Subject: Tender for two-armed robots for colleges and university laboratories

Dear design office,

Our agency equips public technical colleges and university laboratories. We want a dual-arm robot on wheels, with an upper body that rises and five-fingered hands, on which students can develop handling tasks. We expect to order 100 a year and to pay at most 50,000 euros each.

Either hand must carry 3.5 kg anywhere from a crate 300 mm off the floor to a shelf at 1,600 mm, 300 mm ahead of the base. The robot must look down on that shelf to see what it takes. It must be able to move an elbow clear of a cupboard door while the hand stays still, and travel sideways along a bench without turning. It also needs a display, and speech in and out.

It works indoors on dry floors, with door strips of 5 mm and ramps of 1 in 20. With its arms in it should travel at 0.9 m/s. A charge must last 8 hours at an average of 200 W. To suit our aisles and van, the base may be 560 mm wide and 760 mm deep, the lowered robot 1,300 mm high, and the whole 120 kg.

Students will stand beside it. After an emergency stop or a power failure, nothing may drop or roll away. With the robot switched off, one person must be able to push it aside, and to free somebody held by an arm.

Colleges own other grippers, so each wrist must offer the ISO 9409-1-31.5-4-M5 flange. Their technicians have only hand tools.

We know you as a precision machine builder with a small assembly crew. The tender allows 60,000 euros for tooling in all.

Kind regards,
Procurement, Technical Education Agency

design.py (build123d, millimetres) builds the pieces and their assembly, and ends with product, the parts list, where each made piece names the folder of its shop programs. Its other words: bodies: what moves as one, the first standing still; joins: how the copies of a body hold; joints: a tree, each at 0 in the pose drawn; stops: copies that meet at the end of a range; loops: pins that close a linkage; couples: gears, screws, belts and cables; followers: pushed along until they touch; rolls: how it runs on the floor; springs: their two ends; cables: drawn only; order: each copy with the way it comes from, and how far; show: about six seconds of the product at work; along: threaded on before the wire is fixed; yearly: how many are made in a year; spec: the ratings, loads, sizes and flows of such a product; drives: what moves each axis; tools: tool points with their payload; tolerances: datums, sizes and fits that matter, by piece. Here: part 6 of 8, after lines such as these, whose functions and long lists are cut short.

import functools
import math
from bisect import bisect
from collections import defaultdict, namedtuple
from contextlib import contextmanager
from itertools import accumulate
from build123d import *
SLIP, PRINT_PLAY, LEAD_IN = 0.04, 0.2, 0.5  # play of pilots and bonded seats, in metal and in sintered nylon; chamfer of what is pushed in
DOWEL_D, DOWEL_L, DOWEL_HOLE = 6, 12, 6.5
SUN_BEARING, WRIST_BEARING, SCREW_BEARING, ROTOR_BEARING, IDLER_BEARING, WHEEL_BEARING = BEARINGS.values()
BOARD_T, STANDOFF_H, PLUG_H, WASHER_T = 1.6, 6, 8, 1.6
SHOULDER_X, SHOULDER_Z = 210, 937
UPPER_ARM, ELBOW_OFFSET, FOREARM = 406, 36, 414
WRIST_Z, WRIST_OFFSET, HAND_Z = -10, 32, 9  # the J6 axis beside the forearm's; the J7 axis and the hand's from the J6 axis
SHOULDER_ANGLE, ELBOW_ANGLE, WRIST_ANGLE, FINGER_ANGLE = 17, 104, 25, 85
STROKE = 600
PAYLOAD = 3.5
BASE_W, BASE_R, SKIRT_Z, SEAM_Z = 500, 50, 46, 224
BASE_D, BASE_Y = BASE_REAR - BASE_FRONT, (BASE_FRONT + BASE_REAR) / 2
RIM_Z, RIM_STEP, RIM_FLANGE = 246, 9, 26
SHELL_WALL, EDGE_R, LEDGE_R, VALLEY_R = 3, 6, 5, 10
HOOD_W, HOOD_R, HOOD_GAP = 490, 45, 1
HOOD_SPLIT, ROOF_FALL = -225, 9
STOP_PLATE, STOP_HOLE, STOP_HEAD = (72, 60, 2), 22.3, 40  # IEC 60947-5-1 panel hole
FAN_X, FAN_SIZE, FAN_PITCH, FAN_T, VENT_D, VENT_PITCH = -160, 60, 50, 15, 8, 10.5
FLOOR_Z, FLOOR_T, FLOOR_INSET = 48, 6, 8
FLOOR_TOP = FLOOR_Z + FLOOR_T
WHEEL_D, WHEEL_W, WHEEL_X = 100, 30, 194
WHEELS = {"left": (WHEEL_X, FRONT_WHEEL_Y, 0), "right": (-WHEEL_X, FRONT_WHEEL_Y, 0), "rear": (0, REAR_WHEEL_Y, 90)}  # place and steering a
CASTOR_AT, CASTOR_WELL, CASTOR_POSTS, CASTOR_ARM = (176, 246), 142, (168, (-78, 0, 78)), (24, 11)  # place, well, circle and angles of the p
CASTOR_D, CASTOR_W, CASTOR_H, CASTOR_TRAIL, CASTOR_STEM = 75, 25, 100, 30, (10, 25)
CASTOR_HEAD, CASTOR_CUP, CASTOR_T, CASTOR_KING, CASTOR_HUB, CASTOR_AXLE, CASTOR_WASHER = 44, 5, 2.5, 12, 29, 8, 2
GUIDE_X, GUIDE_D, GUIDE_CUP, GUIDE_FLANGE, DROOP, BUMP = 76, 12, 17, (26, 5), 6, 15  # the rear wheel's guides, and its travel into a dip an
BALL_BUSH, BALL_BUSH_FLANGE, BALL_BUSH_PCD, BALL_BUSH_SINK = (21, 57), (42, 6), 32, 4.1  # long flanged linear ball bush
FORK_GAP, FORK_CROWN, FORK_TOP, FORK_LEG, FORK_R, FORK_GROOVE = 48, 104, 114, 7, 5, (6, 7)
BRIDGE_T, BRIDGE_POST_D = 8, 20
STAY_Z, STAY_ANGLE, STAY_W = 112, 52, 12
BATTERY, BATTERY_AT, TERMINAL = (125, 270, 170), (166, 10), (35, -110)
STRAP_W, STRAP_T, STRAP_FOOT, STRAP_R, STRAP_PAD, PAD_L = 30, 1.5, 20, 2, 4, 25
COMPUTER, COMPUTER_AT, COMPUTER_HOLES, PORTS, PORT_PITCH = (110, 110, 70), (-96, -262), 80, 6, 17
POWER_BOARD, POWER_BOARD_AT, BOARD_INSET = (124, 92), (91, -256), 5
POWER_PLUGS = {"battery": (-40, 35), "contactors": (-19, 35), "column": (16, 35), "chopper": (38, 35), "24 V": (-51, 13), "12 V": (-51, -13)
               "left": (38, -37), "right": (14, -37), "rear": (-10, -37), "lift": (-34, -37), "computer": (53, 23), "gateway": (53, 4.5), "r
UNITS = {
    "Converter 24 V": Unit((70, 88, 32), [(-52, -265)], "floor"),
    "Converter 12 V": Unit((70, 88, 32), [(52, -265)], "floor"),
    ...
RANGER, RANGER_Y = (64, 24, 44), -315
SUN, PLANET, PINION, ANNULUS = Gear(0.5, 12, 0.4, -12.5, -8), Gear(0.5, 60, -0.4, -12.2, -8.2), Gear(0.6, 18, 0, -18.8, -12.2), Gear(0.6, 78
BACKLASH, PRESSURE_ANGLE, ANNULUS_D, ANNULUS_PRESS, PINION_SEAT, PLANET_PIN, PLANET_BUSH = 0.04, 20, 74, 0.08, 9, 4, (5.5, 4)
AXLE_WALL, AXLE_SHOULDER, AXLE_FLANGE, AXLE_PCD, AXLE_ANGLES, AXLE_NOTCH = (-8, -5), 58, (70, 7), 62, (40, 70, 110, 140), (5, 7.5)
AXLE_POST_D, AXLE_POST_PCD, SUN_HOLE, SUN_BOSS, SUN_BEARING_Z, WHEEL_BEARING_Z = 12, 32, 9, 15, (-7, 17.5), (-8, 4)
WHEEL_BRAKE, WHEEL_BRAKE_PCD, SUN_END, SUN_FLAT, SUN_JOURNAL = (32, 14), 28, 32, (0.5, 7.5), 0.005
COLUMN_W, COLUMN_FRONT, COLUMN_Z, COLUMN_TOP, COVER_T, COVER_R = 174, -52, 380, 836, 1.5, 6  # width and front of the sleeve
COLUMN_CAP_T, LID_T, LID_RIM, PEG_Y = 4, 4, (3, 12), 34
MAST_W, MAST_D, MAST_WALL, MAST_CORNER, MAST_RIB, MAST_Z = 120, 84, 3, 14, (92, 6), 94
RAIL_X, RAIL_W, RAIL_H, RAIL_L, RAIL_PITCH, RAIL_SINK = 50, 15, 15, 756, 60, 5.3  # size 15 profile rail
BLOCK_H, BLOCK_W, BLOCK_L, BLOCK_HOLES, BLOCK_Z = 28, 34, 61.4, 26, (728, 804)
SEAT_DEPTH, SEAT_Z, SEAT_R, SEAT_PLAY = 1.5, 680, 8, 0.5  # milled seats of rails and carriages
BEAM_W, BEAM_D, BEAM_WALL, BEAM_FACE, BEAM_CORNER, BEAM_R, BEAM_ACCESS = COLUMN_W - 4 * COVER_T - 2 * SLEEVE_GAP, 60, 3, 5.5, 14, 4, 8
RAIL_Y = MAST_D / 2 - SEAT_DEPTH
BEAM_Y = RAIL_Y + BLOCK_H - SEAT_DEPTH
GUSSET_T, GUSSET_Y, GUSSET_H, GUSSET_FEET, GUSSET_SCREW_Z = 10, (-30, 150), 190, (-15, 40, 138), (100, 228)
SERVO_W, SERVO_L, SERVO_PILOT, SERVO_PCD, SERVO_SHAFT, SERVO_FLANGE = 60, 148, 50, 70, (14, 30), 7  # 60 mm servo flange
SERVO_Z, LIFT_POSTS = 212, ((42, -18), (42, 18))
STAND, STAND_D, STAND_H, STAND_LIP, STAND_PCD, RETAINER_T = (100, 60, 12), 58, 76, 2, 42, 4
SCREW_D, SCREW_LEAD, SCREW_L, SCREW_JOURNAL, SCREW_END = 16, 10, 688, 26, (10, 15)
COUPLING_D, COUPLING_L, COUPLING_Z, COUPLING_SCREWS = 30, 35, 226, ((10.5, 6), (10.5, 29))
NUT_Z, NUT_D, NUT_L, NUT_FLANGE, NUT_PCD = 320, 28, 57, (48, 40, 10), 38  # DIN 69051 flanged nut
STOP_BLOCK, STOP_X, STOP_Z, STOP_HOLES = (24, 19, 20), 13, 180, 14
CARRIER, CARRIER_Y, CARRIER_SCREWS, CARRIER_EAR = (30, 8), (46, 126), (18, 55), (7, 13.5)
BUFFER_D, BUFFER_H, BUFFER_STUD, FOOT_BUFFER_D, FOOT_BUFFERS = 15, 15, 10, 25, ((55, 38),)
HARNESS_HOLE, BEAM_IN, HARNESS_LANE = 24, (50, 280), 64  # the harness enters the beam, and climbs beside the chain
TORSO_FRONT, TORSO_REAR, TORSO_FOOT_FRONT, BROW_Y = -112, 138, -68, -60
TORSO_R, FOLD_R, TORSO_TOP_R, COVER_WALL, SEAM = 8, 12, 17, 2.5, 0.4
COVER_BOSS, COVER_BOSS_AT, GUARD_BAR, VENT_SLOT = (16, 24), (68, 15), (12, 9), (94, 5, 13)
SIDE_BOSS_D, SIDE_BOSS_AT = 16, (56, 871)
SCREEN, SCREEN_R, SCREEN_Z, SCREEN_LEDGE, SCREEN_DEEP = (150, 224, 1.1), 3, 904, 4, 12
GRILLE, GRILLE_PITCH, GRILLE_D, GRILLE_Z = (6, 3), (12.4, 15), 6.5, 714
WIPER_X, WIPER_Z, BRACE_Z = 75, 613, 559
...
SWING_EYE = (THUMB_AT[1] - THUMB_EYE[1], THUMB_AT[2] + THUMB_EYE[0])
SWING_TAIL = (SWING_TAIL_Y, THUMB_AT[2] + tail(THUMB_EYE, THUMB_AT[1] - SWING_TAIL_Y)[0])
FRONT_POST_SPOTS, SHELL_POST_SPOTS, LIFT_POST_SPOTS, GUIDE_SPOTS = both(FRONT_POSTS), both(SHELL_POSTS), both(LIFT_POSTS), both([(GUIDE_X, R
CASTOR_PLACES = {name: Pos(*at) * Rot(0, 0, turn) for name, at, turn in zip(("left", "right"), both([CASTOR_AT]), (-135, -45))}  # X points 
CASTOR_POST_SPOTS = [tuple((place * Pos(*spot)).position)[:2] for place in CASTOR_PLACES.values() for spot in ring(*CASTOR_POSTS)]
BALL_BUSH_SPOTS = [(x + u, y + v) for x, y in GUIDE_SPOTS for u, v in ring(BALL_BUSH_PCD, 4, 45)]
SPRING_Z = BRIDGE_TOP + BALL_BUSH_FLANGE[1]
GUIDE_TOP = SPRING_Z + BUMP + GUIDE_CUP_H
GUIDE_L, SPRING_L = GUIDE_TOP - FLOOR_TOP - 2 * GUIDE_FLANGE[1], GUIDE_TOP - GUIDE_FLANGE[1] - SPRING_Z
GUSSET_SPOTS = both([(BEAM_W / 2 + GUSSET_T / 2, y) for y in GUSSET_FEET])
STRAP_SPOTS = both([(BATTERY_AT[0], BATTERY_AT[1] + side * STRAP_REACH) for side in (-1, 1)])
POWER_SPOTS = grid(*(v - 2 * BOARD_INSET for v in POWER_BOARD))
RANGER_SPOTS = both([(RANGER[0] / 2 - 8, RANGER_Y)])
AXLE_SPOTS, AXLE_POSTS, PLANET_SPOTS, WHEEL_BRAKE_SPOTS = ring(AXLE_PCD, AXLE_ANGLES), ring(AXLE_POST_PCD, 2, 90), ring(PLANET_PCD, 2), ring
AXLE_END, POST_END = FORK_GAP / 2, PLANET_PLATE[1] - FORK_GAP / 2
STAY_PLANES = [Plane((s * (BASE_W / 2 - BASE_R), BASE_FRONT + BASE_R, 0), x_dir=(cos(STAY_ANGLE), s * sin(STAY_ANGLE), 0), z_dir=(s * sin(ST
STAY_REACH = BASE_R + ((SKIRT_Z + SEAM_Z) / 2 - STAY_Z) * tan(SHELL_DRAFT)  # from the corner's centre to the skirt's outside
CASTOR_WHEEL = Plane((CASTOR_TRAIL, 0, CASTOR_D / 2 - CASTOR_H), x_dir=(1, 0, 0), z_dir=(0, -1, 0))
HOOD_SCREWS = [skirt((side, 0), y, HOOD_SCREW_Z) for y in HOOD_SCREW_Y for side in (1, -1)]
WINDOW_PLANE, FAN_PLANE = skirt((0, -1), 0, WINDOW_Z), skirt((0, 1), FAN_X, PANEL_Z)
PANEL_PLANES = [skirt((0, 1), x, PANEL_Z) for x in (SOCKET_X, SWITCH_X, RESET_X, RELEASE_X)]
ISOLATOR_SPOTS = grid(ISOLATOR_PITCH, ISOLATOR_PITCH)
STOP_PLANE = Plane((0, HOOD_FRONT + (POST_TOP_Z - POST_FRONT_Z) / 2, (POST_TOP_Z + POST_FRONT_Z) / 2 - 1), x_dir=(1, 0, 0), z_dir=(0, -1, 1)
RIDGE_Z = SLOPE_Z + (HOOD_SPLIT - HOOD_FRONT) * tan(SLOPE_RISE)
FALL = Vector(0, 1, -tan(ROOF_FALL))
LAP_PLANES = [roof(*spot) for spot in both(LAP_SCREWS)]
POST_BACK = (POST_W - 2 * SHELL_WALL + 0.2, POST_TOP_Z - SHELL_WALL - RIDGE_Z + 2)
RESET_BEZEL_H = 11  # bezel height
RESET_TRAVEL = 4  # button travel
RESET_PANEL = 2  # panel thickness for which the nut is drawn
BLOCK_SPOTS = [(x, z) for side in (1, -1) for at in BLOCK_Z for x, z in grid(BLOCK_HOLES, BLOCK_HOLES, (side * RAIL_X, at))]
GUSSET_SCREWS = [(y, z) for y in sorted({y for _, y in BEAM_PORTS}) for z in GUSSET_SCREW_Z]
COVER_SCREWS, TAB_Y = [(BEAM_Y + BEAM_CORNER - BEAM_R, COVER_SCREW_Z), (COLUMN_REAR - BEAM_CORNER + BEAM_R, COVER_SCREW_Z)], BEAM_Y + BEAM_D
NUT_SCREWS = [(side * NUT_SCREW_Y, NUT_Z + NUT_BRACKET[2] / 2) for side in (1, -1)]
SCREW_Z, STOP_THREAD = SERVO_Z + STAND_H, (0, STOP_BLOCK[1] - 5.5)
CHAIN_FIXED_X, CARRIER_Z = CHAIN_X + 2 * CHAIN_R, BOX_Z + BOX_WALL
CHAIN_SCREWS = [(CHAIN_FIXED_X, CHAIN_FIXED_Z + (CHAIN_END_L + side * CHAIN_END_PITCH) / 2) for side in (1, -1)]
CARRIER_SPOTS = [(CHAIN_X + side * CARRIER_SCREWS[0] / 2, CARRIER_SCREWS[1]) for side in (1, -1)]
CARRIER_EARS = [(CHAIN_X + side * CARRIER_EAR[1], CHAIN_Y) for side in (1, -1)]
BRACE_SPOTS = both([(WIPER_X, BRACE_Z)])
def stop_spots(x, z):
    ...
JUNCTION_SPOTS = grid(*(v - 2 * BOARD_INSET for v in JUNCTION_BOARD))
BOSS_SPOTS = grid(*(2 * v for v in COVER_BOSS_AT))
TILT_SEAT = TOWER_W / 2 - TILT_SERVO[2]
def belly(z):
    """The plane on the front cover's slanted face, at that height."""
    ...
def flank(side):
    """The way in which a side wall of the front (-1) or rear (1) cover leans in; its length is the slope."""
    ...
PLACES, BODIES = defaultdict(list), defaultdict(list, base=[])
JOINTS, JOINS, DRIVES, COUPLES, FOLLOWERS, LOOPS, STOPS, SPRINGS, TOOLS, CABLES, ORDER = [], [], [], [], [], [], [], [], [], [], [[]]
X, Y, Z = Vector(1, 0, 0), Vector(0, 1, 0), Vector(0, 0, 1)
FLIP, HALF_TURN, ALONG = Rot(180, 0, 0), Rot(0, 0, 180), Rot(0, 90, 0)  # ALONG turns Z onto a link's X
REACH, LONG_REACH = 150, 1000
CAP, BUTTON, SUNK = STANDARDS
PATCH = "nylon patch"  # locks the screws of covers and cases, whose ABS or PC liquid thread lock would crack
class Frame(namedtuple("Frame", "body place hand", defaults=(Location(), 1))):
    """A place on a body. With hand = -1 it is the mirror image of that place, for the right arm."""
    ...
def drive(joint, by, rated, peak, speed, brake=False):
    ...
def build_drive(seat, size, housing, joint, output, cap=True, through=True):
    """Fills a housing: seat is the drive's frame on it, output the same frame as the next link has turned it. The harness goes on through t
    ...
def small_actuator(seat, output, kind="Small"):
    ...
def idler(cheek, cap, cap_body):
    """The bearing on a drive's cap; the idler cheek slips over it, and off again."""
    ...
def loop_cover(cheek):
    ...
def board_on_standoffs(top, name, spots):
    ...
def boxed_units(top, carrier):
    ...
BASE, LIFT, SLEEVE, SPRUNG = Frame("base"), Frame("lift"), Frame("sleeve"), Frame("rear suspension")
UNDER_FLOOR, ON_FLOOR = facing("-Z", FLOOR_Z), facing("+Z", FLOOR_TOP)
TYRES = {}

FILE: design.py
def build_hub(axle, wheel, rotor):
    """The motor goes into the axle housing from one end; the rim, the planets and the annulus go on from the other. Gives the tyre."""
    housing = axle.put("Axle housing")
    axle.dowels(PLANET_PIN, 18, facing("-Z", AXLE_WALL[1]), PLANET_SPOTS, housing)
    stator, _ = axle.step([axle.copy("Wheel motor stator"), axle.copy("Wheel motor windings")])
    with axle.aside(rotor.body):
        sun = rotor.put("Sun shaft")
        front = (axle * Pos(0, 0, SUN_BEARING_Z[0])).bearing("685", rotor.body)
        magnets = rotor.put("Wheel motor rotor", -Z, glue=rotor.put("Wheel rotor hub", press=sun))
        rear = (axle * Pos(0, 0, SUN_BEARING_Z[1])).bearing("685", rotor.body)
    shield = axle.put("Axle shield", press=housing)
    JOINS.extend([[stator, housing, "glue"], [front[0], housing, "glue"], [rear[0], shield, "glue"], [front[1], sun, "press"], [rear[1], sun, "press"]])
    with axle.aside(f"{wheel.body} rim", -Z):
        rim = wheel.put("Wheel rim")
        tyre = wheel.put("Tyre", glue=rim)
        for z, way in zip(WHEEL_BEARING_Z, (-Z, Z)):
            outer, inner = axle.step([(frame * Pos(0, 0, z)).copy(f"Wheel bearing {which} ring") for frame, which in ((wheel, "outer"), (axle, "inner"))], way)
            JOINS.extend([[outer, rim, "press"], [inner, housing, "glue"]])
    planets = []
    for k, spot in enumerate(PLANET_SPOTS, 1):
        planet = axle.of(f"{wheel.body} planet {k}") * Pos(*spot)
        with axle.aside(planet.body, -Z):
            pinion = planet.put("Planet pinion")
            planets.append((planet.body, pinion, planet.put("Planet wheel", press=pinion)))
            for z, way in ((PINION.z0, -Z), (PLANET.z1 - PLANET_BUSH[1], Z)):
                (planet * Pos(0, 0, z)).put("Planet bush", way, press=pinion)
        planet.of(axle.body).joint(planet.body, planet.body)
    annulus = wheel.put("Annulus", -Z, press=rim)
    with axle.aside(f"{wheel.body} plate", -Z):
        (axle * Pos(0, 0, POST_END)).put("Felt ring", glue=(axle * Pos(0, 0, -AXLE_END)).put("Planet plate"))
    for body in (wheel.body, rotor.body):
        axle.joint(body, body)
    COUPLES.extend({"follows": body, "drive": wheel.body, "ratio": ANNULUS.teeth / PINION.teeth, "between": [pinion, annulus]} for body, pinion, _ in planets)
    COUPLES.append({"follows": rotor.body, "drive": planets[0][0], "ratio": -PLANET.teeth / SUN.teeth, "between": [sun, planets[0][2]]})
    drive(wheel.body, [stator, magnets], 8, 15, 1200, brake=True)
    return tyre


def build_wheel(name, bridge):
    x, y, angle = WHEELS[name]
    down, fork = Pos(0, 0, BRIDGE_Z) * FLIP, Frame(f"{name} fork", Pos(x, y, 0) * Rot(0, 0, angle))
    (bridge * Pos(x, y, 0)).joint(f"{name} steering", fork.body, Z, (-180, 180), drawn=angle)
    drive(f"{name} steering", small_actuator(bridge * Pos(x, y, 0) * down, fork * down), 9, 22, 360)
    fork.put("Wheel fork", -Z)
    fork.screws(CAP, 4, 12, facing("-Z", FORK_CROWN + 5), SMALL_OUT_SPOTS)
    axle = fork * Plane.YZ.shift_origin((0, 0, WHEEL_D / 2))
    rotor, brake = axle.of(f"{name} wheel rotor") * Rot(0, 0, 180 / SUN.teeth), Pos(0, 0, AXLE_END)
    with fork.aside(f"{name} hub", -Z):
        TYRES[name] = build_hub(axle, axle.of(f"{name} wheel"), rotor)
    axle.screws(CAP, 4, 14, facing("+Z", AXLE_END + FORK_LEG), AXLE_SPOTS)
    axle.screws(CAP, 4, 20, facing("-Z", -AXLE_END - FORK_LEG), AXLE_POSTS)
    axle.step([(axle * brake).copy("Wheel brake body"), (rotor * brake).copy("Wheel brake disc")])
    axle.screws(CAP, 2, 16, facing("+Z", AXLE_END + WHEEL_BRAKE[1] - 1), WHEEL_BRAKE_SPOTS)


def build_front_axle():
    top = BASE * Pos(0, 0, BRIDGE_TOP)
    with BASE.aside("front bridge", travel=2 * REACH):
        (BASE * Pos(0, 0, BRIDGE_Z)).put("Front bridge")
        for wheel in ("left", "right"):
            build_wheel(wheel, BASE)
        BASE.step([(BASE * Pos(*spot, FLOOR_TOP)).copy("Bridge post") for spot in FRONT_POST_SPOTS], -Z)
        top.screws(SUNK, 6, 20, facing("+Z", 0), FRONT_POST_SPOTS)
        (top * Pos(*COMPUTER_AT)).put("Computer")
        (top * Pos(0, RANGER_Y)).put("Range sensor")
        top.screws(CAP, 4, 16, facing("-Z", -BRIDGE_T), grid(COMPUTER_HOLES, COMPUTER_HOLES, COMPUTER_AT) + RANGER_SPOTS)
        boxed_units(top, "bridge")
        for plane in STAY_PLANES:
            (BASE * plane).put("Skirt stay")
            (BASE * plane).screws(SUNK, 3, 10, facing("+Z", BASE_R - FLOOR_INSET + 4), [(0, BRIDGE_Z + BRIDGE_T / 2)])
        board_on_standoffs(top * Pos(*POWER_BOARD_AT), "Power board", POWER_SPOTS)
    BASE.screws(BUTTON, 6, 16, UNDER_FLOOR, FRONT_POST_SPOTS)


def build_rear_wheel():
    feet = BASE.several("Guide cup", ON_FLOOR, GUIDE_SPOTS)
    BASE.several("Guide shaft", facing("+Z", FLOOR_TOP + GUIDE_FLANGE[1]), GUIDE_SPOTS)
    BASE.screws(CAP, 6, 20, UNDER_FLOOR, GUIDE_SPOTS)
    with BASE.aside("rear bridge", travel=2 * REACH):
        (SPRUNG * Pos(0, 0, BRIDGE_Z)).put("Rear bridge")
        bushes = SPRUNG.several("Ball bush", facing("+Z", BRIDGE_TOP), GUIDE_SPOTS)
        SPRUNG.screws(CAP, 4, 10, facing("+Z", SPRING_Z - BALL_BUSH_SINK), BALL_BUSH_SPOTS)
        build_wheel("rear", SPRUNG)
    for spring, spot in zip(BASE.several("Wheel spring", facing("+Z", SPRING_Z), GUIDE_SPOTS), GUIDE_SPOTS):
        SPRINGS.append({"copy": spring, "from": [BASE.body, [*spot, SPRING_Z + SPRING_L]], "to": [SPRUNG.body, [*spot, SPRING_Z]]})
    caps = BASE.step([(BASE * Pos(*spot, GUIDE_TOP) * FLIP).copy("Guide cup") for spot in GUIDE_SPOTS])
    BASE.screws(BUTTON, 6, 16, facing("+Z", GUIDE_TOP), GUIDE_SPOTS)
    (BASE * Pos(*GUIDE_SPOTS[0], BRIDGE_Z)).joint(SPRUNG.body, SPRUNG.body, Z, (-DROOP, BUMP), "slide")
    STOPS.extend({"joint": SPRUNG.body, "at": at, "between": [bushes[0], cups[0]]} for at, cups in ((-DROOP, feet), (BUMP, caps)))


def build_castor(name):
    place = BASE * CASTOR_PLACES[name]
    head = BASE * Pos(place.point(0, 0, CASTOR_H)) * Rot(0, 0, 90)  # it trails to the rear
    fork = head.of(f"{name} castor")
    wheel = fork.of(f"{fork.body} wheel")
    with BASE.aside(fork.body):
        (place * Pos(0, 0, CASTOR_H)).put("Castor bridge")
        place.step([(place * Pos(*spot, FLOOR_TOP)).copy("Castor post") for spot in ring(*CASTOR_POSTS)], -Z)
        place.screws(SUNK, 6, 20, facing("+Z", CASTOR_H + BRIDGE_T), ring(*CASTOR_POSTS))
        *_, TYRES[fork.body] = head.step([head.copy("Castor case"), fork.copy("Castor fork"), wheel.copy("Castor wheel")], -Z)
        (head * Pos(0, 0, BRIDGE_T)).put("Castor washer")
        (head * Pos(0, 0, BRIDGE_T + CASTOR_WASHER)).put("Castor nut")
    head.joint(fork.body, fork.body)
    (fork * CASTOR_WHEEL).joint(wheel.body, wheel.body)


def build_chassis():
    (BASE * Pos(0, 0, FLOOR_Z)).put("Floor plate")
    boxed_units(BASE * Pos(0, 0, FLOOR_TOP), "floor")
    build_front_axle()
    for name in CASTOR_PLACES:
        build_castor(name)
    BASE.screws(BUTTON, 6, 16, UNDER_FLOOR, CASTOR_POST_SPOTS)
    build_rear_wheel()


# ---------------------------------------------------------------- lift
def stop_block(frame, face, at):
    """A stop block on a face across Y, with its tapped hole upright; gives its copy."""
    place = frame * Plane(face(at).origin, x_dir=Z.cross(face(at).z_dir), z_dir=face(at).z_dir)
    stop = place.put("Stop block")
    place.screws(CAP, 4, 12, facing("+Z", 6), stop_spots(0, 0))
    return stop


def build_sleeve(pegs):
    """The cap is shut in between glide and lid, and is screwed on the beam through the lid."""
    with BASE.aside("sleeve", Z, LONG_REACH):
        front = SLEEVE.put("Sleeve front")
        rear = SLEEVE.put("Sleeve rear", Y, weld=front)
        (SLEEVE * Plane((0, COLUMN_FRONT + COVER_T, BRACE_Z), x_dir=X, z_dir=Y)).put("Column brace", travel=REACH / 3)
        SLEEVE.screws(BUTTON, 3, 5, facing("-Y", COLUMN_FRONT), BRACE_SPOTS)
        glide = SLEEVE.put("Sleeve glide", -Z, glue=front)
        cap = (BASE * Pos(0, 0, COLUMN_TOP)).put("Column cap")
        lid = (SLEEVE * Pos(0, 0, LID_Z)).put("Sleeve lid", glue=front)
    BASE.screws(SUNK, 4, 12, facing("+Z", LID_Z), BEAM_PORTS)
    JOINS.extend([[glide, rear, "glue"], [lid, rear, "glue"]])
    BASE.joint(SLEEVE.body, SLEEVE.body, Z, (0, SLEEVE_TRAVEL), "slide")
    STOPS.extend([{"joint": SLEEVE.body, "at": 0, "between": [lid, cap]}, {"joint": SLEEVE.body, "at": SLEEVE_TRAVEL, "between": [glide, cap]}])
    FOLLOWERS.append({"joint": SLEEVE.body, "between": [lid, pegs[0]], "toward": -1})


def build_lift():
    screw, stand = Frame("lift screw", Pos(0, 0, SCREW_Z)), BASE * Pos(0, 0, SERVO_Z)
    with BASE.aside("lift drive", travel=2 * REACH):
        stand.put("Screw stand")
        BASE.step([(BASE * Pos(*spot, FLOOR_TOP)).copy("Lift post") for spot in LIFT_POST_SPOTS], -Z)
        stand.screws(CAP, 6, 25, facing("+Z", STAND[2]), LIFT_POST_SPOTS)
        rings = [(BASE * Pos(0, 0, SCREW_Z - k * SCREW_BEARING.width)).bearing("6001", screw.body) for k in (2, 1)]
        (BASE * Pos(0, 0, SCREW_Z)).put("Bearing retainer")
        BASE.screws(CAP, 4, 12, facing("+Z", SCREW_Z + RETAINER_T), ring(STAND_PCD, 4, 45))
        with BASE.aside("ball screw"):
            spindle, nut = BASE.step([screw.copy("Ball screw"), (LIFT * Pos(0, 0, NUT_Z)).copy("Ball nut")])
            (LIFT * Pos(0, 0, NUT_Z)).put("Nut bracket", travel=LONG_REACH)
            LIFT.screws(CAP, 5, 20, facing("-Z", NUT_Z - NUT_FLANGE[2]), ring(NUT_PCD, 4, 45))
        (screw * Pos(0, 0, -2 * SCREW_BEARING.width)).put("Bearing nut", -Z)
        coupling = (screw * Pos(0, 0, COUPLING_Z - SCREW_Z)).put("Coupling", -Z, clamp=spindle)
        motor = stand.step([stand.copy("Lift motor"), stand.of(screw.body).copy("Lift motor shaft")], -Z)
        stand.screws(CAP, 5, 16, facing("-Z", -SERVO_FLANGE), ring(SERVO_PCD, 4, 45))
        (screw * Pos(0, 0, COUPLING_Z - SCREW_Z)).screws(CAP, 3, 12, facing("-Y", -4), COUPLING_SCREWS)
    JOINS.append([coupling, motor[1], "clamp"])
    BASE.screws(BUTTON, 6, 16, UNDER_FLOOR, LIFT_POST_SPOTS)
    feet = BASE.several("Foot buffer", ON_FLOOR, both(FOOT_BUFFERS))
    BASE.screws(BUTTON, 6, 12, UNDER_FLOOR, both(FOOT_BUFFERS))
    rails = [Plane((side * RAIL_X, RAIL_Y, 0), x_dir=Z, z_dir=Y).location for side in (1, -1)]
    with BASE.aside("mast", travel=LONG_REACH):
        mast = LIFT.put("Mast")
        pegs = [LIFT.several("Top buffer", facing(way, side * MAST_W / 2), [(PEG_Y, PEG_Z)])[0] for way, side in (("+X", 1), ("-X", -1))]
        for rail in rails:
            (LIFT * rail * Pos(MAST_Z + RAIL_L / 2, 0)).put("Profile rail")
            (LIFT * rail).screws(CAP, 4, 16, facing("+Z", RAIL_H - RAIL_SINK), [(z, 0) for z in RAIL_HOLES])
        BASE.step([(BASE * rail * Pos(z, 0)).copy("Rail carriage") for rail in rails for z in BLOCK_Z], travel=2 * REACH)
        striker = stop_block(LIFT, facing("+Y", MAST_D / 2), (STOP_X, STOP_Z))
    for way, side in (("+X", 1), ("-X", -1)):
        LIFT.screws(BUTTON, 6, 16, facing(way, side * MAST_W / 2), NUT_SCREWS)
    with BASE.aside("column beam", Z, LONG_REACH):
        beam = BASE.put("Column beam")
        BASE.step([(BASE * facing("+Y", SWITCH_Y)(spot)).copy("Limit switch") for spot in SWITCH_SPOTS], -Y)
        BASE.several("Switch lock nut", facing("-Y", BEAM_Y), SWITCH_SPOTS)
        stop_block(BASE, facing("-Y", BEAM_Y), (STOP_X, TOP_STOP_Z))
        buffer = (BASE * Pos(STOP_X, BEAM_Y - STOP_THREAD[1], TOP_STOP_Z - STOP_BLOCK[2] / 2) * FLIP).put("Top buffer")
        BASE.several("Switch lead bush", facing("+Y", COLUMN_REAR), SWITCH_SPOTS[:1], press=beam)
        BASE.several("Harness bush", facing("+Y", COLUMN_REAR), [BEAM_IN], press=beam)
    ORDER[-1][-1] = {"put": ["@column beam"], "path": [[0, 2 * SEAT_DEPTH, 0], [0, 0, LONG_REACH]]}
    BASE.screws(BUTTON, 8, 20, UNDER_FLOOR, BEAM_PORTS)
    BASE.screws(CAP, 4, 8, facing("+Y", BEAM_Y + BEAM_FACE), BLOCK_SPOTS)
    BASE.put("Chain fixed end", travel=2 * REACH)
    BASE.screws(SUNK, 4, 8, facing("+Y", COLUMN_REAR), CHAIN_SCREWS, PATCH)
    ORDER[-1].append({"put": [BASE.copy("Energy chain")], "in_place": "threaded"})
    for way, side in (("+X", 1), ("-X", -1)):
        (BASE * Plane.YZ.offset(side * (BEAM_W + GUSSET_T) / 2 - GUSSET_T / 2) * Pos(0, FLOOR_TOP)).put("Gusset", side * Z)
        BASE.screws(CAP, 5, 20, facing(way, side * (BEAM_W / 2 + GUSSET_T)), GUSSET_SCREWS)
    BASE.screws(BUTTON, 6, 16, UNDER_FLOOR, GUSSET_SPOTS)
    BASE.put("Column cover", -Y, 2 * REACH)
    for way, side in (("+X", 1), ("-X", -1)):
        BASE.screws(BUTTON, 3, 8, facing(way, side * (BEAM_W / 2 + COVER_T)), COVER_SCREWS)
    build_sleeve(pegs)
    BASE.joint("lift", LIFT.body, Z, (0, STROKE), "slide")
    BASE.joint(screw.body, screw.body)
    COUPLES.append({"follows": screw.body, "drive": "lift", "ratio": -360 / SCREW_LEAD, "between": [spindle, nut], "unit": True})
    STOPS.extend([{"joint": "lift", "at": 0, "between": [mast, feet[0]]}, {"joint": "lift", "at": STROKE, "between": [striker, buffer]}])
    drive("lift", motor, 700, 2100, 160, brake=True)


def panel_part(face, *names, behind=SHELL_WALL):
    face.step([face.copy(name) for name in names])
    (face * Pos(0, 0, -behind)).put("Panel nut", -Z, REACH / 3)


def hood_screws(planes):
    for plane in planes:
        BASE.screws(BUTTON, 4, 12, on(plane.offset(HOOD_GAP + SHELL_WALL)), lock=PATCH)


def fit_batteries():
    for side, at in zip(("left", "right"), both([BATTERY_AT])):
        bay = BASE * Pos(*at, FLOOR_TOP)
        bay.put("Battery", travel=2 * REACH)
        with bay.aside(f"{side} strap", travel=2 * REACH):
            strap = bay.put("Battery strap")
            for end in (1, -1):
                (bay * Pos(0, end * (BATTERY[1] - PAD_L - 10) / 2, BATTERY[2])).put("Battery pad", -Z, 2 * REACH, glue=strap)
    BASE.screws(BUTTON, 5, 8, facing("+Z", FLOOR_TOP + STRAP_T), STRAP_SPOTS)


def build_lower_shell():
    BASE.several("Shell post", ON_FLOOR, SHELL_POST_SPOTS)
    BASE.screws(BUTTON, 6, 16, UNDER_FLOOR, SHELL_POST_SPOTS)
    with BASE.aside("lower shell", travel=LONG_REACH):
        shell = BASE.put("Lower shell")
        for plane in HOOD_SCREWS:
            (BASE * plane).put("Rivet nut", crimp=shell)
        (BASE * WINDOW_PLANE).put("Sensor window", glue=shell)
        (BASE * FAN_PLANE.offset(-SHELL_WALL)).put("Fan", -Z)
        BASE.screws(BUTTON, 3, 10, on(FAN_PLANE), grid(FAN_PITCH, FAN_PITCH), PATCH)
        socket, switch, *buttons = (BASE * plane for plane in PANEL_PLANES)
        panel_part(socket, "Charge socket")
        (switch * Pos(0, 0, -SHELL_WALL)).put("Main switch", -Z)
        switch.screws(BUTTON, 4, 12, facing("+Z", 0), ISOLATOR_SPOTS, PATCH)
        (switch * Pos(0, 0, -SHELL_WALL)).put("Main switch handle")
        for button, kind in zip(buttons, ("Reset", "Release")):
            body = f"{kind.lower()} button"
            button.step([button.copy(f"{kind} barrel"), button.of(body).copy(f"{kind} button")])
            (button * Pos(0, 0, RESET_PANEL - SHELL_WALL)).put(f"{kind} nut", -Z, REACH / 3)
            button.put(f"{kind} blocks", -Z, REACH / 3)
            (button * Pos(0, 0, RESET_BEZEL_H)).joint(body, body, -Z, (0, RESET_TRAVEL), "slide")
    BASE.several("Shell washer", facing("+Z", RIM_Z), SHELL_POST_SPOTS)
    BASE.screws(BUTTON, 6, 16, facing("+Z", RIM_Z + WASHER_T), SHELL_POST_SPOTS, PATCH)
    for plane in STAY_PLANES:
        (BASE * plane).several("Tapping screw", facing("+Z", STAY_REACH + 0.03), [(0, STAY_Z)])


def build_hoods():
    ORDER[-1].append({"put": [BASE.copy("Rear hood")], "path": [[0, 0, RIM_Z - SEAM_Z + 3], [0, BASE_D, 0]]})
    hood_screws(HOOD_SCREWS[2:])
    BASE.put("Hood insert", -FALL, 2 * REACH)
    for plane in LAP_PLANES:
        BASE.several("Tapping screw", on(plane), [(0, 0)])
    with BASE.aside("front hood", -Y):
        hood = BASE.put("Front hood")
        (BASE * STOP_PLANE).put("Stop plate")
        panel_part(BASE * STOP_PLANE.offset(STOP_PLATE[2]), "Stop button body", "Stop button head", behind=STOP_PLATE[2] + SHELL_WALL)
        (BASE * Plane.XZ.offset(-HOOD_SPLIT) * Pos(0, RIDGE_Z - 2 + POST_BACK[1] / 2 - 0.1)).put("Post back", -Z, glue=hood)
    hood_screws(HOOD_SCREWS[:2])


# ---------------------------------------------------------------- hand
FINGERS, SERVOS = ("little", "ring", "middle", "index"), {}
HAND_BOARD_AT = Plane((HAND_BOARD_X, FRAME_BACK - HAND_BOARD_BOSS[1], 0), x_dir=X, z_dir=-Y)


def fingertip_angle(bend):
    """Where the link puts the fingertip, from the first phalanx, when this is bent so far."""
    reach = Vector(LINK_A) - Vector(FINGER_L * cos(bend), FINGER_L * sin(bend))
    spread = math.acos((reach.length ** 2 + LINK_R ** 2 - LINK_L ** 2) / (2 * reach.length * LINK_R))
    return (math.degrees(math.atan2(reach.Y, reach.X) + spread) + LINK_ANGLE - bend + 180) % 360 - 180


def glue_pad(digit, on_copy, at, z, name="Finger pad"):
    (digit * Plane((*at, z), x_dir=X, z_dir=Y)).put(name, travel=PAD_T + FINGER_R, glue=on_copy)

def digit_servo(frame, joint, tail_at, eye_at, motor_side, digit):
    """A servo between its tail's pin on a frame and its eye's pin on a digit; it rocks on the first as it pushes."""
    reach = Vector(eye_at) - Vector(tail_at)
    case = frame.of(f"{joint} servo") * Plane(tail_at, x_dir=reach, z_dir=reach.cross(motor_side).cross(reach))
    rod = case.of(f"{joint} rod") * Pos(reach.length, 0)
    case.of(frame.body).joint(case.body, case.body, Y)
    rod.of(case.body).joint(joint, rod.body, X, (0, DIGIT_STROKE), "slide", round(reach.length - DIGIT_EYES))
    rod.loop(digit.body)
    drive(joint, case.step([case.copy("Digit servo case"), rod.copy("Digit servo rod")], -X), 105, 150, 13, brake=True)  # its lead screw locks it; it has no brake of its own
    SERVOS[joint] = case


def build_finger(knuckle, name):
    """A finger with its tip, link and servo is laid between two knuckles."""
    finger = knuckle.of(name) * Rot(0, 0, FINGER_ANGLE)
    tip = finger.of(f"{name} tip") * Pos(FINGER_L, 0) * Rot(0, 0, fingertip_angle(FINGER_ANGLE))
    pin, eye = (knuckle.place.inverse() * tip.place * Pos(LINK_A[0], -LINK_A[1])).position, (FINGER_EYE[0], -FINGER_EYE[1])
    pull = (pin - Vector(LINK_A)).normalized()
    link = knuckle.of(f"{name} link") * Plane((*LINK_A, LINK_Z + LINK_T / 2), x_dir=pull, z_dir=Z.cross(pull))
    with knuckle.aside(name, Y):
        root = finger.put("Finger")
        glue_pad(finger, root, PHALANX_PAD_AT, FINGER_Z + FINGER_W / 2)
        digit_servo(knuckle, name, (FINGER_TAIL[0] - KNUCKLE_X, FINGER_TAIL_Y, FINGER_PITCH / 2), (eye[0] + DIGIT_STROKE, eye[1], FINGER_PITCH / 2), Y, finger)
        finger.dowels(TIP_PIN, 10, facing("+Z", FINGER_Z + PRINT_PLAY), [eye], root, "glue")
        end = tip.put("Fingertip", X)
        glue_pad(tip, end, TIP_PAD_AT, FINGER_Z + FINGER_W / 2)
        tip.dowels(TIP_PIN, FINGER_W, facing("+Z", FINGER_Z), [(0, 0)], end, "glue")
        link.put("Finger link", Y)
        tip.several("Link pin", facing("-Z", LINK_Z - 0.1), [(LINK_A[0], -LINK_A[1])], press=end)
    (knuckle * Pos(0, 0, FINGER_PITCH / 2)).joint(f"{name} knuckle", name)
    tip.of(name).joint(tip.body, tip.body)
    link.of(knuckle.body).joint(link.body, link.body, Y)
    (link * Pos(LINK_L, 0)).loop(tip.body)


def build_thumb(hand, side, frame):
    swung = hand.of(f"{side} thumb")
    thumb = swung * THUMB_ROOT
    tip, eye = thumb.of(f"{side} thumb tip"), (THUMB_L + THUMB_EYE[0], THUMB_EYE[1])
    collar = tip * Pos(THUMB_L + THUMB_COLLAR[1], 0) * ALONG
    with hand.aside(thumb.body, Y):
        shell = thumb.put("Thumb sleeve")
        with thumb.aside(f"{side} thumb knuckle", X):
            phalanx = collar.put("Thumb phalanx")
            collar.put("Thumb tip", glue=phalanx)
            digit_servo(thumb, f"{side} thumb bend", (THUMB_TAIL[0], 0, THUMB_TAIL[1]), (eye[0], 0, eye[1]), -Z, tip)
            tip.dowels(TIP_PIN, 10, facing("+Y", -5), [eye], phalanx, "glue")
            thumb.dowels(TIP_PIN, 20, facing("+Y", -10), [(THUMB_L, 0)], thumb.put("Thumb knuckle"), "glue")
        thumb.dowels(TIP_PIN, 18, facing("+Y", -9), [THUMB_TAIL], shell, "glue")
        digit_servo(hand, f"{side} thumb swing", (SWING_X, *SWING_TAIL), (SWING_X, *SWING_EYE), Y, thumb)
        swung.dowels(TIP_PIN, 14, facing("+X", SWING_X - 7), [SWING_EYE], shell, "glue")
    hand.dowels(THUMB_PIN, SWING_END - THUMB_LUGS[0], facing("+X", THUMB_LUGS[0]), [THUMB_AT[1:]], frame, "glue")
    hand.dowels(TIP_PIN, 10, facing("+X", SWING_X - 5), [SWING_TAIL], frame, "glue")
    (hand * Pos(SWING_X, *THUMB_AT[1:])).joint(f"{side} thumb root", thumb.body, -X)
    (thumb * Pos(THUMB_L, 0)).joint(f"{side} thumb knuckle", tip.body, Y)


def build_hand(hand, side):
    """X points to the fingers, Y out of the palm, Z to the thumb. Three long pins hold all four fingers."""
    frame, across = hand.put("Palm frame", X), facing("-Z", KNUCKLE_PIN_L / 2)
    hand.several("Palm lead bush", facing("-Y", FRAME_BACK), [(FRAME_LEAD_HOLE[0], 0)], press=frame)
    (hand * HAND_BOARD_AT).put("Hand board")
    (hand * HAND_BOARD_AT).screws(BUTTON, 3, 6, facing("+Z", BOARD_T), HAND_BOARD_SPOTS)
    build_thumb(hand, side, frame)
    for z, name in zip(KNUCKLES, FINGERS):
        build_finger(hand * Pos(KNUCKLE_X, 0, z), f"{side} {name} finger")
    hand.several("Knuckle pin", across, [(KNUCKLE_X, 0), FINGER_TAIL], glue=frame)
    hand.several("Link anchor pin", across, [(KNUCKLE_X + LINK_A[0], LINK_A[1])], glue=frame)
    return frame


def fit_hand(hand, side):
    """The hand goes on its adapter as one, and comes off it by four screws under its covers."""
    with hand.aside(f"{side} adapter", X):
        adapter = (hand * ADAPTER).put("Hand adapter")
        (hand * ADAPTER).dowels(TOOL_PIN, 12, facing("-Z", ADAPTER_T - 0.5), [(-TOOL_PCD / 2, 0)], adapter)
    hand.screws(CAP, 5, 14, facing("+X", TOOL_H + ADAPTER_T), TOOL_SPOTS)
    with hand.aside(hand.body, X):
        frame = build_hand(hand, side)
    for plane in adapter_screws(FRAME_BOSS[0]):
        hand.screws(SUNK, 3, 8, on(plane))
    hand.put("Hand back", -Y)
    hand.several("Tapping screw", facing("+Y", FRAME_Y - BACK_SINK), BACK_SCREWS)
    ORDER[-1].append({"put": [cover := hand.copy("Palm cover")], "path": [[CUP_FLAT * v for v in hand.way(Y)], [-REACH * v for v in hand.way(Z)]]})
    hand.screws(CAP, 3, 8, facing("+Y", FRAME_Y + 4), PALM_SCREWS)
    glue_pad(hand, cover, PALM_PAD_AT, 0, name="Palm pad")
    TOOLS.append({"on": frame, "at": hand.point(KNUCKLE_X - 2 * FINGER_R, 3 * FINGER_R, 0), "payload_kg": PAYLOAD})


# ---------------------------------------------------------------- arm
Arm = namedtuple("Arm", "j1 cradle j2 shoulder j3 upper j4 elbow forearm j6 gimbal hand")
ARMS = {}


def cheek_frame(link, y):
    """Z points outward from a cheek's inner face at y."""
    return link * Plane((0, y, 0), x_dir=X, z_dir=Y * math.copysign(1, y))


def build_shoulder(side, hand):
    j1 = Frame(LIFT.body, hand=hand) * Plane((J1_FACE - OUTPUT_Z, 0, SHOULDER_Z), x_dir=Y, z_dir=X)
    cradle = j1.of(f"{side} shoulder") * Pos(0, 0, OUTPUT_Z)
    shoulder = Frame(f"{side} shoulder yoke", Pos(SHOULDER_X, 0, SHOULDER_Z) * Rot(0, -SHOULDER_ANGLE, 0), hand)
    j2 = Frame(cradle.body, hand=hand) * Plane((SHOULDER_X, OUTPUT_Z - SHOULDER_SPAN / 2, SHOULDER_Z), x_dir=X, z_dir=-Y)
    j3, upper = shoulder * ALONG * Pos(0, 0, J3_SEAT), shoulder.of(f"{side} upper arm")
    front, rear = cheek_frame(shoulder, -SHOULDER_SPAN / 2), cheek_frame(shoulder, SHOULDER_SPAN / 2)
    j1.joint(f"{side} shoulder pitch", cradle.body, Z, (-170, 170))
    j2.joint(f"{side} shoulder roll", shoulder.body, Z, (-90, 90), drawn=SHOULDER_ANGLE)
    j3.joint(f"{side} shoulder yaw", upper.body, Z, (-150, 150))
    with j1.aside(f"{side} J1"):
        build_drive(j1 * HALF_TURN, LARGE, j1.put("Drum housing"), f"{side} shoulder pitch", j1.of(cradle.body))
    j1.screws(CAP, 5, 16, facing("+Z", DRUM_SEAT + DRUM_FLANGE_T), DRUM_SPOTS)
    j1.put("Drum")
    for plane in DRUM_SCREWS:
        j1.screws(BUTTON, 3, 8, on(plane))
    cradle.put("Shoulder cradle")
    cradle.screws(CAP, 4, 16, facing("+Z", CRADLE_BASE - 5), OUTPUT_SPOTS)
    with j1.aside(f"{side} J2"):
        cap = build_drive(j2, LARGE, j2.put("Shoulder housing"), f"{side} shoulder roll", front * Pos(0, 0, -OUTPUT_Z), through=False)
        idler(rear, cap, cradle.body)
    for way, y in (("+Y", 1), ("-Y", -1)):
        cradle.screws(CAP, 5, 16, facing(way, y * (CRADLE_D / 2 - 5)), CRADLE_SPOTS)
    front.put("Shoulder output cheek")
    front.screws(CAP, 4, 16, facing("+Z", 9), OUTPUT_SPOTS)
    with rear.aside(f"{side} J3"):
        build_drive(j3, MEDIUM, j3.put("Twist housing"), f"{side} shoulder yaw", j3.of(upper.body), cap=False)
        yoke = (shoulder * ALONG).put("Shoulder yoke", -Z)
        (shoulder * ALONG).screws(CAP, 4, 20, facing("-Z", COLLAR_X - 7), CAP_SPOTS)
        (shoulder * ALONG * Pos(0, 0, YOKE_FLOOR)).put("Yoke plug cover", -Z)
        (shoulder * ALONG).screws(CAP, 2, 6, facing("-Z", YOKE_FLOOR - PLUG_COVER_T), ring(*YOKE_COVER_SCREWS))
        for cheek in (front, rear):
            cheek.dowels(DOWEL_D, DOWEL_L, facing("+Z", -DOWEL_L / 2), YOKE_DOWELS, yoke)
    plate = rear.put("Shoulder idler cheek")
    for bush, x in (("Trunnion bush", 0), ("Cheek bush", CHEEK_CABLE)):
        rear.several(bush, facing("+Z", CHEEK_T), [(x, 0)], press=plate)
    for cheek, name in ((front, "Shoulder output cheek"), (rear, "Shoulder idler cheek")):
        cheek.screws(CAP, 5, 16, facing("+Z", CHEEK_T - DROP_T - 7), YOKE_SCREWS)
        (cheek * Pos(0, 0, CHEEK_T - DROP_T)).put("Cheek cap", glue=f"{name}-{len(PLACES[name])}")  # it sticks on with tape, and peels off to reach the screws
    loop_cover(rear * Pos(0, 0, CHEEK_T))
    return j1 * HALF_TURN, cradle, j2, shoulder, j3, upper


def build_elbow(upper, side):
    spar, axis = upper * ALONG * Pos(0, 0, SPAR_X), upper * Pos(UPPER_ARM, 0, ELBOW_OFFSET)
    j4, elbow = axis * ELBOW_DRIVE, axis.of(f"{side} elbow") * Rot(0, -ELBOW_ANGLE, 0)
    front, rear, j5 = cheek_frame(elbow, -ELBOW_SPAN / 2), cheek_frame(elbow, ELBOW_SPAN / 2), elbow * ALONG * Pos(0, 0, ELBOW_COLLAR[1])
    axis.joint(f"{side} elbow", elbow.body, -Y, (0, 135), drawn=ELBOW_ANGLE)
    j5.joint(f"{side} wrist roll", f"{side} forearm", Z, (-150, 150))
    tube = spar.put("Upper arm spar")
    spar.screws(CAP, 4, 14, facing("+Z", SPAR_FLOOR), OUTPUT_SPOTS)
    with spar.aside(f"{side} J4"):
        housing = axis.put("Elbow housing")
        cap = build_drive(j4, MEDIUM, housing, f"{side} elbow", rear * Pos(0, 0, -OUTPUT_Z))
        idler(front, cap, upper.body)
    for way, x in (("+X", 1), ("-X", -1)):
        spar.screws(BUTTON, 5, 12, facing(way, x * (SPAR_D / 2 - SPOT_FACE[1])), [(0, SPAR_END - SPAR_X - z) for z in SPIGOT_SCREWS])
    pin, = spar.dowels(DOWEL_D, SPIGOT_PIN_L, facing("+Y", -SPIGOT_PIN_L / 2), [(0, SPAR_END - SPAR_X - SPIGOT_PIN)], housing)
    JOINS.append([pin, tube, "press"])
    rear.several("Cheek bush", facing("+Z", ELBOW_T), [(0, 0), (CHEEK_CABLE, 0)], press=rear.put("Elbow output cheek"))
    rear.screws(CAP, 4, 16, facing("+Z", 9), OUTPUT_SPOTS)
    with front.aside(f"{side} J5"):
        yoke = (elbow * ALONG).put("Elbow yoke")
        drive(f"{side} wrist roll", small_actuator(j5, j5.of(f"{side} forearm"), "Braked"), 9, 22, 240, brake=True)
        for cheek in (front, rear):
            cheek.dowels(DOWEL_D, DOWEL_L, facing("+Z", -DOWEL_L / 2), ELBOW_DOWELS, yoke)
    front.put("Elbow idler cheek")
    rear.screws(CAP, 5, 110, facing("+Z", ELBOW_T - ELBOW_BOLT_SINK), ELBOW_BOLTS)
    loop_cover(rear * Pos(0, 0, ELBOW_T))
    upper.put("Upper arm front shell", -Y, clamp=tube)
    upper.put("Upper arm rear shell", Y, clamp=tube)
    upper.several("Tapping screw", facing("+Y", COVER_WALL), UPPER_BOSSES)
    return j4, elbow


def build_rod(rod, crank, gimbal):
    """The link from the crank to the gimbal's lever: two rod ends on a locked stud; X runs along it."""
    near, far = rod * Rot(0, -90, 0), rod * Pos(ROD_L, 0) * ALONG
    with rod.aside(rod.body, -Y):
        (near * Pos(0, 0, (ROD_STUD - ROD_L) / 2)).put("Wrist rod")
        for end, body in ((near, crank.body), (far, gimbal.body)):
            (end * Pos(0, 0, -ROD_END_L - 2.5)).put("Rod lock nut")
            end.step([end.copy("Rod end body"), end.of(body).copy("Rod end ball")])
    rod.of(crank.body).screws(CAP, 5, 16, facing("-Y", -ROD_BALL_W / 2))
    rod.of(crank.body).joint(rod.body, rod.body, Y)  # both ends are ball joints that work in one plane
    far.loop(gimbal.body)


def build_forearm(elbow, side):
    forearm = elbow.of(f"{side} forearm")
    hub, front, rear = forearm * ALONG * Pos(0, 0, J5_FACE), cheek_frame(forearm, -PLATE_Y), cheek_frame(forearm, PLATE_Y)
    wrist, j6 = forearm * Pos(FOREARM, 0, WRIST_Z), forearm * Plane((WRIST_MOTOR_X, PLATE_Y, 0), x_dir=X, z_dir=-Y)
    gimbal, crank = wrist.of(f"{side} gimbal") * Rot(0, -WRIST_ANGLE, 0), j6.of(f"{side} wrist crank") * Rot(0, 0, 90 + ROD_SLANT + WRIST_ANGLE)
    rod = forearm.of(f"{side} wrist rod") * Pos(WRIST_MOTOR_X - CRANK_R * sin(ROD_SLANT + WRIST_ANGLE), ROD_Y, CRANK_R * cos(ROD_SLANT + WRIST_ANGLE)) * Rot(0, -ROD_SLANT, 0)
    j7, yoke = gimbal * Pos(WRIST_OFFSET, 0, SIDE_BAR_Z) * FLIP, gimbal.of(f"{side} hand") * Pos(WRIST_OFFSET, 0, HAND_Z)
    j6.joint(f"{side} wrist pitch", crank.body, Z, (-70, 70), drawn=WRIST_ANGLE)
    wrist.joint(gimbal.body, gimbal.body, -Y)
    j7.joint(f"{side} wrist yaw", yoke.body, -Z, (-45, 45))
    hub.put("Forearm hub")
    hub.screws(CAP, 4, 16, facing("+Z", 9), SMALL_OUT_SPOTS)
    with rear.aside(f"{side} J6"):
        plate = rear.put("Forearm rear plate")
        outer, rear_ring = cheek_frame(wrist, PLATE_Y).bearing("688", gimbal.body, -Z)
        drive(f"{side} wrist pitch", small_actuator(j6, crank, "Braked"), 9, 22, 240, brake=True)
        (crank * Pos(0, 0, SMALL_OUT)).put("Wrist crank")
        crank.screws(CAP, 4, 10, facing("+Z", SMALL_OUT + CRANK_T - FLANGE_SINK), SMALL_OUT_SPOTS)
        build_rod(rod, crank, gimbal)
        forearm.several("Forearm spacer", facing("-Y", PLATE_Y), [SPACER])
        forearm.screws(CAP, 4, 12, facing("+Y", PLATE_Y + PLATE_T), [SPACER])
    JOINS.append([outer, plate, "glue"])
    rear.screws(CAP, 4, 12, facing("+Z", PLATE_T), PLATE_SPOTS)
    with gimbal.aside(f"{side} J7", X):
        fork = gimbal.put("Wrist gimbal")
        (gimbal * facing("+Y", GIMBAL_EAR - GIMBAL_W / 2)(LEVER_AT)).put("Rod washer", travel=GIMBAL_EAR)
        drive(f"{side} wrist yaw", j7.step([j7.copy("Mini actuator case"), j7.of(yoke.body).copy("Mini actuator output")]), 6, 15, 240, brake=True)
        j7.screws(CAP, 3, 16, facing("-Z", -11), MINI_SPOTS)
    gimbal.screws(CAP, 5, 16, facing("+Y", ROD_Y + ROD_BALL_W / 2), [LEVER_AT])
    with front.aside(f"{side} front plate"):
        plate = front.put("Forearm front plate")
        outer, front_ring = cheek_frame(wrist, -PLATE_Y).bearing("688", gimbal.body, -Z)
    pins = [cheek_frame(gimbal, y * PLATE_Y).dowels(WRIST_BEARING.bore, 14, facing("+Z", WRIST_BEARING.width - 14), [(0, 0)], fork)[0] for y in (1, -1)]
    JOINS.extend([[outer, plate, "glue"], [rear_ring, pins[0], "press"], [front_ring, pins[1], "press"]])  # the pins are m6, but drawn at their nominal size
    forearm.screws(CAP, 4, 12, facing("-Y", -PLATE_Y - PLATE_T), [*PLATE_SPOTS, SPACER])
    bracket = yoke.put("Hand yoke", -Z)
    yoke.several("Hand lead bush", facing("+X", HAND_FLANGE + TOOL_H), [(TOOL_PCD / 2, 0)], press=bracket)
    yoke.screws(CAP, 3, 12, facing("-Z", YOKE_SEAT - 6), MINI_OUT_SPOTS)
    for name, way, y in (("Forearm front shell", "-Y", -1), ("Forearm rear shell", "+Y", 1)):
        forearm.put(name, y * Y)
        forearm.screws(CAP, 3, 10, facing(way, y * (PLATE_Y + PLATE_T + 5)), [FOREARM_SCREW, *EAR_SCREWS * (y > 0)])
    forearm.several("Tapping screw", facing("+Y", COVER_WALL), FOREARM_BOSSES)
    fit_hand(yoke * Pos(HAND_FLANGE, 0), side)
    return forearm, j6, gimbal, yoke * Pos(HAND_FLANGE, 0)


def build_arm(side, hand):
    shoulder = build_shoulder(side, hand)
    elbow = build_elbow(shoulder[-1], side)
    ARMS[side] = Arm(*shoulder, *elbow, *build_forearm(elbow[-1], side))


# ---------------------------------------------------------------- torso and head
HEAD = Frame("camera", Pos(0, TILT_Y, TILT_Z))
JUNCTION = LIFT * Plane((0, BOX_D / 2, JUNCTION_Z), x_dir=-X, z_dir=Y)


def build_head():
    """The neck is screwed down before the camera goes on."""
    case = HEAD.of(LIFT.body)
    with LIFT.aside("neck"):
        neck = LIFT.put("Neck")
        LIFT.several("Microphone", facing("+Y", NECK_Y[0] + COVER_WALL), both([(MIC_X, MIC_Z)]), REACH / 5, glue=neck)
        drive("camera tilt", HEAD.step([case.copy("Tilt servo case"), HEAD.copy("Tilt servo horn")], -Z), 2, 4, 180)
        case.screws(CAP, 3, 10, facing("-X", TILT_SEAT - 5), both([(TILT_HOLES[0] / 2, TILT_HOLES[1])]))
        case.dowels(TILT_PIN, 18, facing("-X", 9 - TOWER_W / 2), [(0, 0)], neck, "glue")
    LIFT.screws(SUNK, 5, 16, facing("+Z", BOX_TOP + NECK_POST[1] + NECK_BOSS[2]), both([NECK_POSTS]), PATCH)
    camera = HEAD * Pos(0, 0, BRACKET_TOP - TILT_Z)
    with HEAD.aside("camera"):
        HEAD.put("Camera bracket")
        camera.step([camera.copy("Camera case"), camera.copy("Camera glass")])
        camera.screws(CAP, 3, 10, facing("-Z", 3.4 - BRACKET_T), both([(CAMERA_HOLES / 2, 0)]))
    HEAD.screws(CAP, 3, 10, facing("+X", BRACKET_W / 2 - 3), both([(TILT_HORN[1] / 2, 0)]))
    case.joint("camera tilt", HEAD.body, X, (-30, 60))


def build_shoulder_box():
    LIFT.put("Chain moving end")
    with LIFT.aside("shoulder box"):
        (LIFT * Pos(0, 0, SHOULDER_Z)).put("Shoulder box")
        (LIFT * Pos(0, 0, CARRIER_Z)).put("Chain carrier", Y)
        LIFT.screws(CAP, 5, 16, facing("+Z", CARRIER_Z + CARRIER[1]), CARRIER_SPOTS)
    LIFT.screws(CAP, 6, 20, facing("+Z", CARRIER_Z), MAST_PORTS)
    LIFT.screws(CAP, 4, 14, facing("+Z", CARRIER_Z + CARRIER[1]), CARRIER_EARS, PATCH)
    board_on_standoffs(JUNCTION, "Junction board", JUNCTION_SPOTS)
    boxed_units(LIFT * Pos(0, 0, BOX_TOP), "box")
    LIFT.several("Neck post", facing("+Z", BOX_TOP), both([NECK_POSTS]))


def cover_bosses(cover, side):
    for x, y in both([COVER_BOSS_AT]):
        (LIFT * Rot(0, 0, 90 - 90 * side) * Pos(x, y, BOX_TOP)).put("Cover boss", -Y, REACH / 3, glue=cover)
    for way in (X, -X):
        (LIFT * Plane(way * (BOX_W / 2) + (0, side * SIDE_BOSS_AT[0], SIDE_BOSS_AT[1]), x_dir=flank(side), z_dir=way)).put("Side boss", -Z, REACH / 3, glue=cover)


def build_torso():
    with LIFT.aside("torso front", -Y, 2 * REACH):
        cover = LIFT.put("Torso front cover")
        cover_bosses(cover, -1)
        (LIFT * Plane.XZ.offset(-TORSO_FRONT) * Pos(0, SCREEN_Z)).put("Screen", glue=cover)
        (LIFT * belly(GRILLE_Z).offset(-COVER_WALL)).put("Speaker", -Z, glue=cover)
        LIFT.put("Column guard", Y)
        LIFT.several("Tapping screw", on(belly(WIPER_Z)), both([(WIPER_X, 0)]))
    with LIFT.aside("torso rear", Y, 2 * REACH):
        cover_bosses(LIFT.put("Torso rear cover"), 1)
        for side, spot in zip(("left", "right"), both([ARM_BUTTON_AT])):
            button, body = LIFT * facing("+Y", TORSO_REAR)(spot), f"{side} arm button"
            button.step([button.copy("Arm button body"), button.of(body).copy("Arm button")])
            (button * Pos(0, 0, -COVER_WALL - ARM_BUTTON_NUT[1])).put("Arm button nut", -Z, REACH / 3)
            (button * Pos(0, 0, ARM_BUTTON_HEAD[1])).joint(body, body, -Z, (0, ARM_BUTTON_TRAVEL), "slide")
    LIFT.screws(CAP, 4, 12, facing("+Z", BOX_TOP + 5), BOSS_SPOTS, PATCH)
    for way, side in (("+X", 1), ("-X", -1)):
        LIFT.screws(CAP, 4, 12, facing(way, side * (BOX_W / 2 + 5)), both([SIDE_BOSS_AT]), PATCH)
    build_head()


build_chassis()
build_lift()
build_lower_shell()
build_shoulder_box()
build_arm("left", 1)
build_arm("right", -1)
build_torso()
fit_batteries()
build_hoods()


# ================================================================ cables
# 48 V logic rail: two batteries in parallel, each with its own protection, main fuse 50 A, main switch, power board; it feeds both converters.
#   The charge socket reaches the main fuse through a diode, so it is dead and works with the switch off; its pilot contact tells the gateway, which holds the wheels.
# 48 V drive rail, 40 A at peak: the same, through two contactors in series, each on its own channel of the safety relay.
#   The reset button closes the first, and the precharge relay, whose contact lies in series with the resistor across the second; 0.5 s later that relay closes the second.
#   Both mirror contacts lie in the reset loop, so a welded contactor bars the reset.
#   The stop button opens the safety relay. Its first contact tells the gateway at once, which halts the arms and the lift, slows the base by 0.8 m/s2 and
#   steers the wheels straight; after 1.5 s the others drop both contactors, the precharge relay and the hands' rail. Then the brakes of the wheels, the lift and J1 to J7 fall in.
#   With the lift up and both loaded arms forward it takes 1.7 m/s2 to tip the robot; if the power fails, the front wheels' brakes give 1.2.
#   From the joints' angles the controller keeps the speed under that from which a dead stop would overturn it: 1.05 m/s forward and 0.9 any other way
#   with the lift down and the arms in, falling to 0.5 and 0.3 with the lift up and the loaded arms out.
#   The brake chopper has a fused plug on this rail, and burns what the batteries do not take back.
#   The lift (driver, encoder and brake output inside) has a fused plug, and so has each wheel, for its steering (driver inside) and for its wheel driver on the floor.
#   From that driver one cable takes the phases (4.4 A, 9 A at peak), the Hall sensors and the brake's 24 V down the steering's hollow shaft.
#   Two cores of 4 mm2 behind 30 A take the rail up the column to the junction board; from there two cores of 1.5 mm2 behind 15 A go down each arm, from drive to drive.
#   J1 to J4 have a driver board each, with the motor's bridge, a chopper for the 24 V brake, both encoders, and a lead with its plugs for the next drive.
#   Motor, brake and onward lead are connected, and the lead is gripped and threaded, before the cap goes on; the lead from the last drive is plugged in through the cap's window.
#   J5 to J7 have their drivers inside. The controller holds each arm's draw to 15 A.
# 24 V, 10 A: through one fuse the safety relay, contactor coils and fan; through another and the safety relay the hands and the tilt servo.
# 8 V, 3 A in each hand, from its board: six linear servos, each on a plug of its own with the board's serial bus. The board holds their sum to 3 A; at rest they draw none.
# 24 V release line, 6 A: its converter hangs on the main fuse, so it is live with the switch off, and on the charger when the batteries are flat. It wakes only logic and brakes;
#   the bridges stay dead and short their motors. The latching button on the rear panel frees the three wheels, and bars driving, so that one person can push the robot.
#   Each of the two buttons on the torso frees its own arm while it is held, and feeds its hand, which J4's board then opens; the arm sinks slowly and can be lifted off.
#   The lift's brake stays on, since the torso would drop; it presses on things only through an arm.
#   On flat batteries the two arm buttons draw on the release battery, which the converter keeps charged. The wheels' button, left in, would empty it, so it hangs on the converter alone.
# 12 V, 12 A: the computer, and through a fuse each the gateway and the screen.
# The arms' harness is of loose, finely stranded cores in FEP, which take the joints' twist. Its bus has five of them (CAN, the hands' 24 V, release, ground); it is terminated in the gateway and on the hand's board.
# The range sensor, the inertial unit, the camera and the screen hang on the computer's USB; the sound module, with speaker and microphones, hangs on the screen's.
# The gateway feeds and reads the limit switches. A cable with several cores is drawn as one, and without its plugs
BEND, ARCH = 3.2, 7.5  # radius over diameter; height of the arch from a driver board's solder holes to the grip
TRUNK_D, BUS_D, BRANCH_D, LEAD_D, POWER_D = 5, 4, 3.5, 2, 6
CORE_D, ARM_BUS_D, PHASE_D, STRAND_D = 2.2, 3, 1.4, 1
RED, GREY, DARK = "red rubber", "grey rubber", "black rubber"
ARM_HARNESS = ((CORE_D, -2.7, (-1.15, -1.1)), (ARM_BUS_D, 0, (1.2, 0)), (CORE_D, 2.7, (-1.15, 1.1)))  # diameter, and place across the harness and in a grip


def cable(d, *runs, finish="black rubber"):
    """A cable through the corners of its runs, which it takes in bends."""
    corners = [corner for run in runs for corner in run]
    spots = [Vector(corner.point(0, 0, 0)) for corner in corners]
    legs = [b - a for a, b in zip(spots, spots[1:])]
    rooms = [leg.length * (0.98 if k in (0, len(legs) - 1) else 0.49) for k, leg in enumerate(legs)]
    through = [(corners[0], spots[0], legs[0])]
    for corner, spot, before, after, room in zip(corners[1:], spots[1:], legs, legs[1:], map(min, rooms, rooms[1:])):
        back = min(BEND * d * tan(before.get_angle(after) / 2), room)
        through += [(corner, spot - before.normalized() * back, before), (corner, spot + after.normalized() * back, after)][:1 + (back > 0.5)]
    through.append((corners[-1], spots[-1], legs[-1]))
    CABLES.append({"d": d, "finish": finish, "through": [[corner.body, list(spot), list(way.normalized())] for corner, spot, way in through]})


def pair(d, *runs, finishes=(RED, "black rubber")):
    """Two cores side by side."""
    for side, finish in zip((1, -1), finishes):
        cable(d, [corner * Pos(side * d / 2, 0) for run in runs for corner in run], finish=finish)


def rise(at, z, frame=BASE):
    """From a terminal straight up to a level; [::-1] comes down to it."""
    return frame.path(at, (*at[:2], z))


def terminal(name, across=0, which=0):
    unit = UNITS[name]
    x, y = unit.spots[which]
    return x + across, y + unit.size[1] / 2 - 7, {"floor": FLOOR_TOP, "bridge": BRIDGE_TOP, "box": BOX_TOP}[unit.on] + unit.size[2]


def power_plug(name, across=0, height=PLUG_H):
    x, y = POWER_PLUGS[name]
    return POWER_BOARD_AT[0] + x + across, POWER_BOARD_AT[1] + y, BRIDGE_TOP + STANDOFF_H + BOARD_T + height


def junction_plug(name, side=1, across=0):
    """Out of a plug of the junction board, to the rear."""
    x, y = JUNCTION_PLUGS[name]
    return JUNCTION.path(*((-side * x + across if name in ("arm", "bus", "button") else x + across, y, STANDOFF_H + BOARD_T + out) for out in (PLUG_H / 2, 46)))


def computer_port(k, z):
    """Out of a port and up to a level."""
    x, y = COMPUTER_AT[0] + PORT_PITCH * (k - (PORTS - 1) / 2), COMPUTER_AT[1] + COMPUTER[1] / 2
    return BASE.path((x, y - 5, BRIDGE_TOP + 12), (x, y + 15, BRIDGE_TOP + 12), (x, y + 15, z))
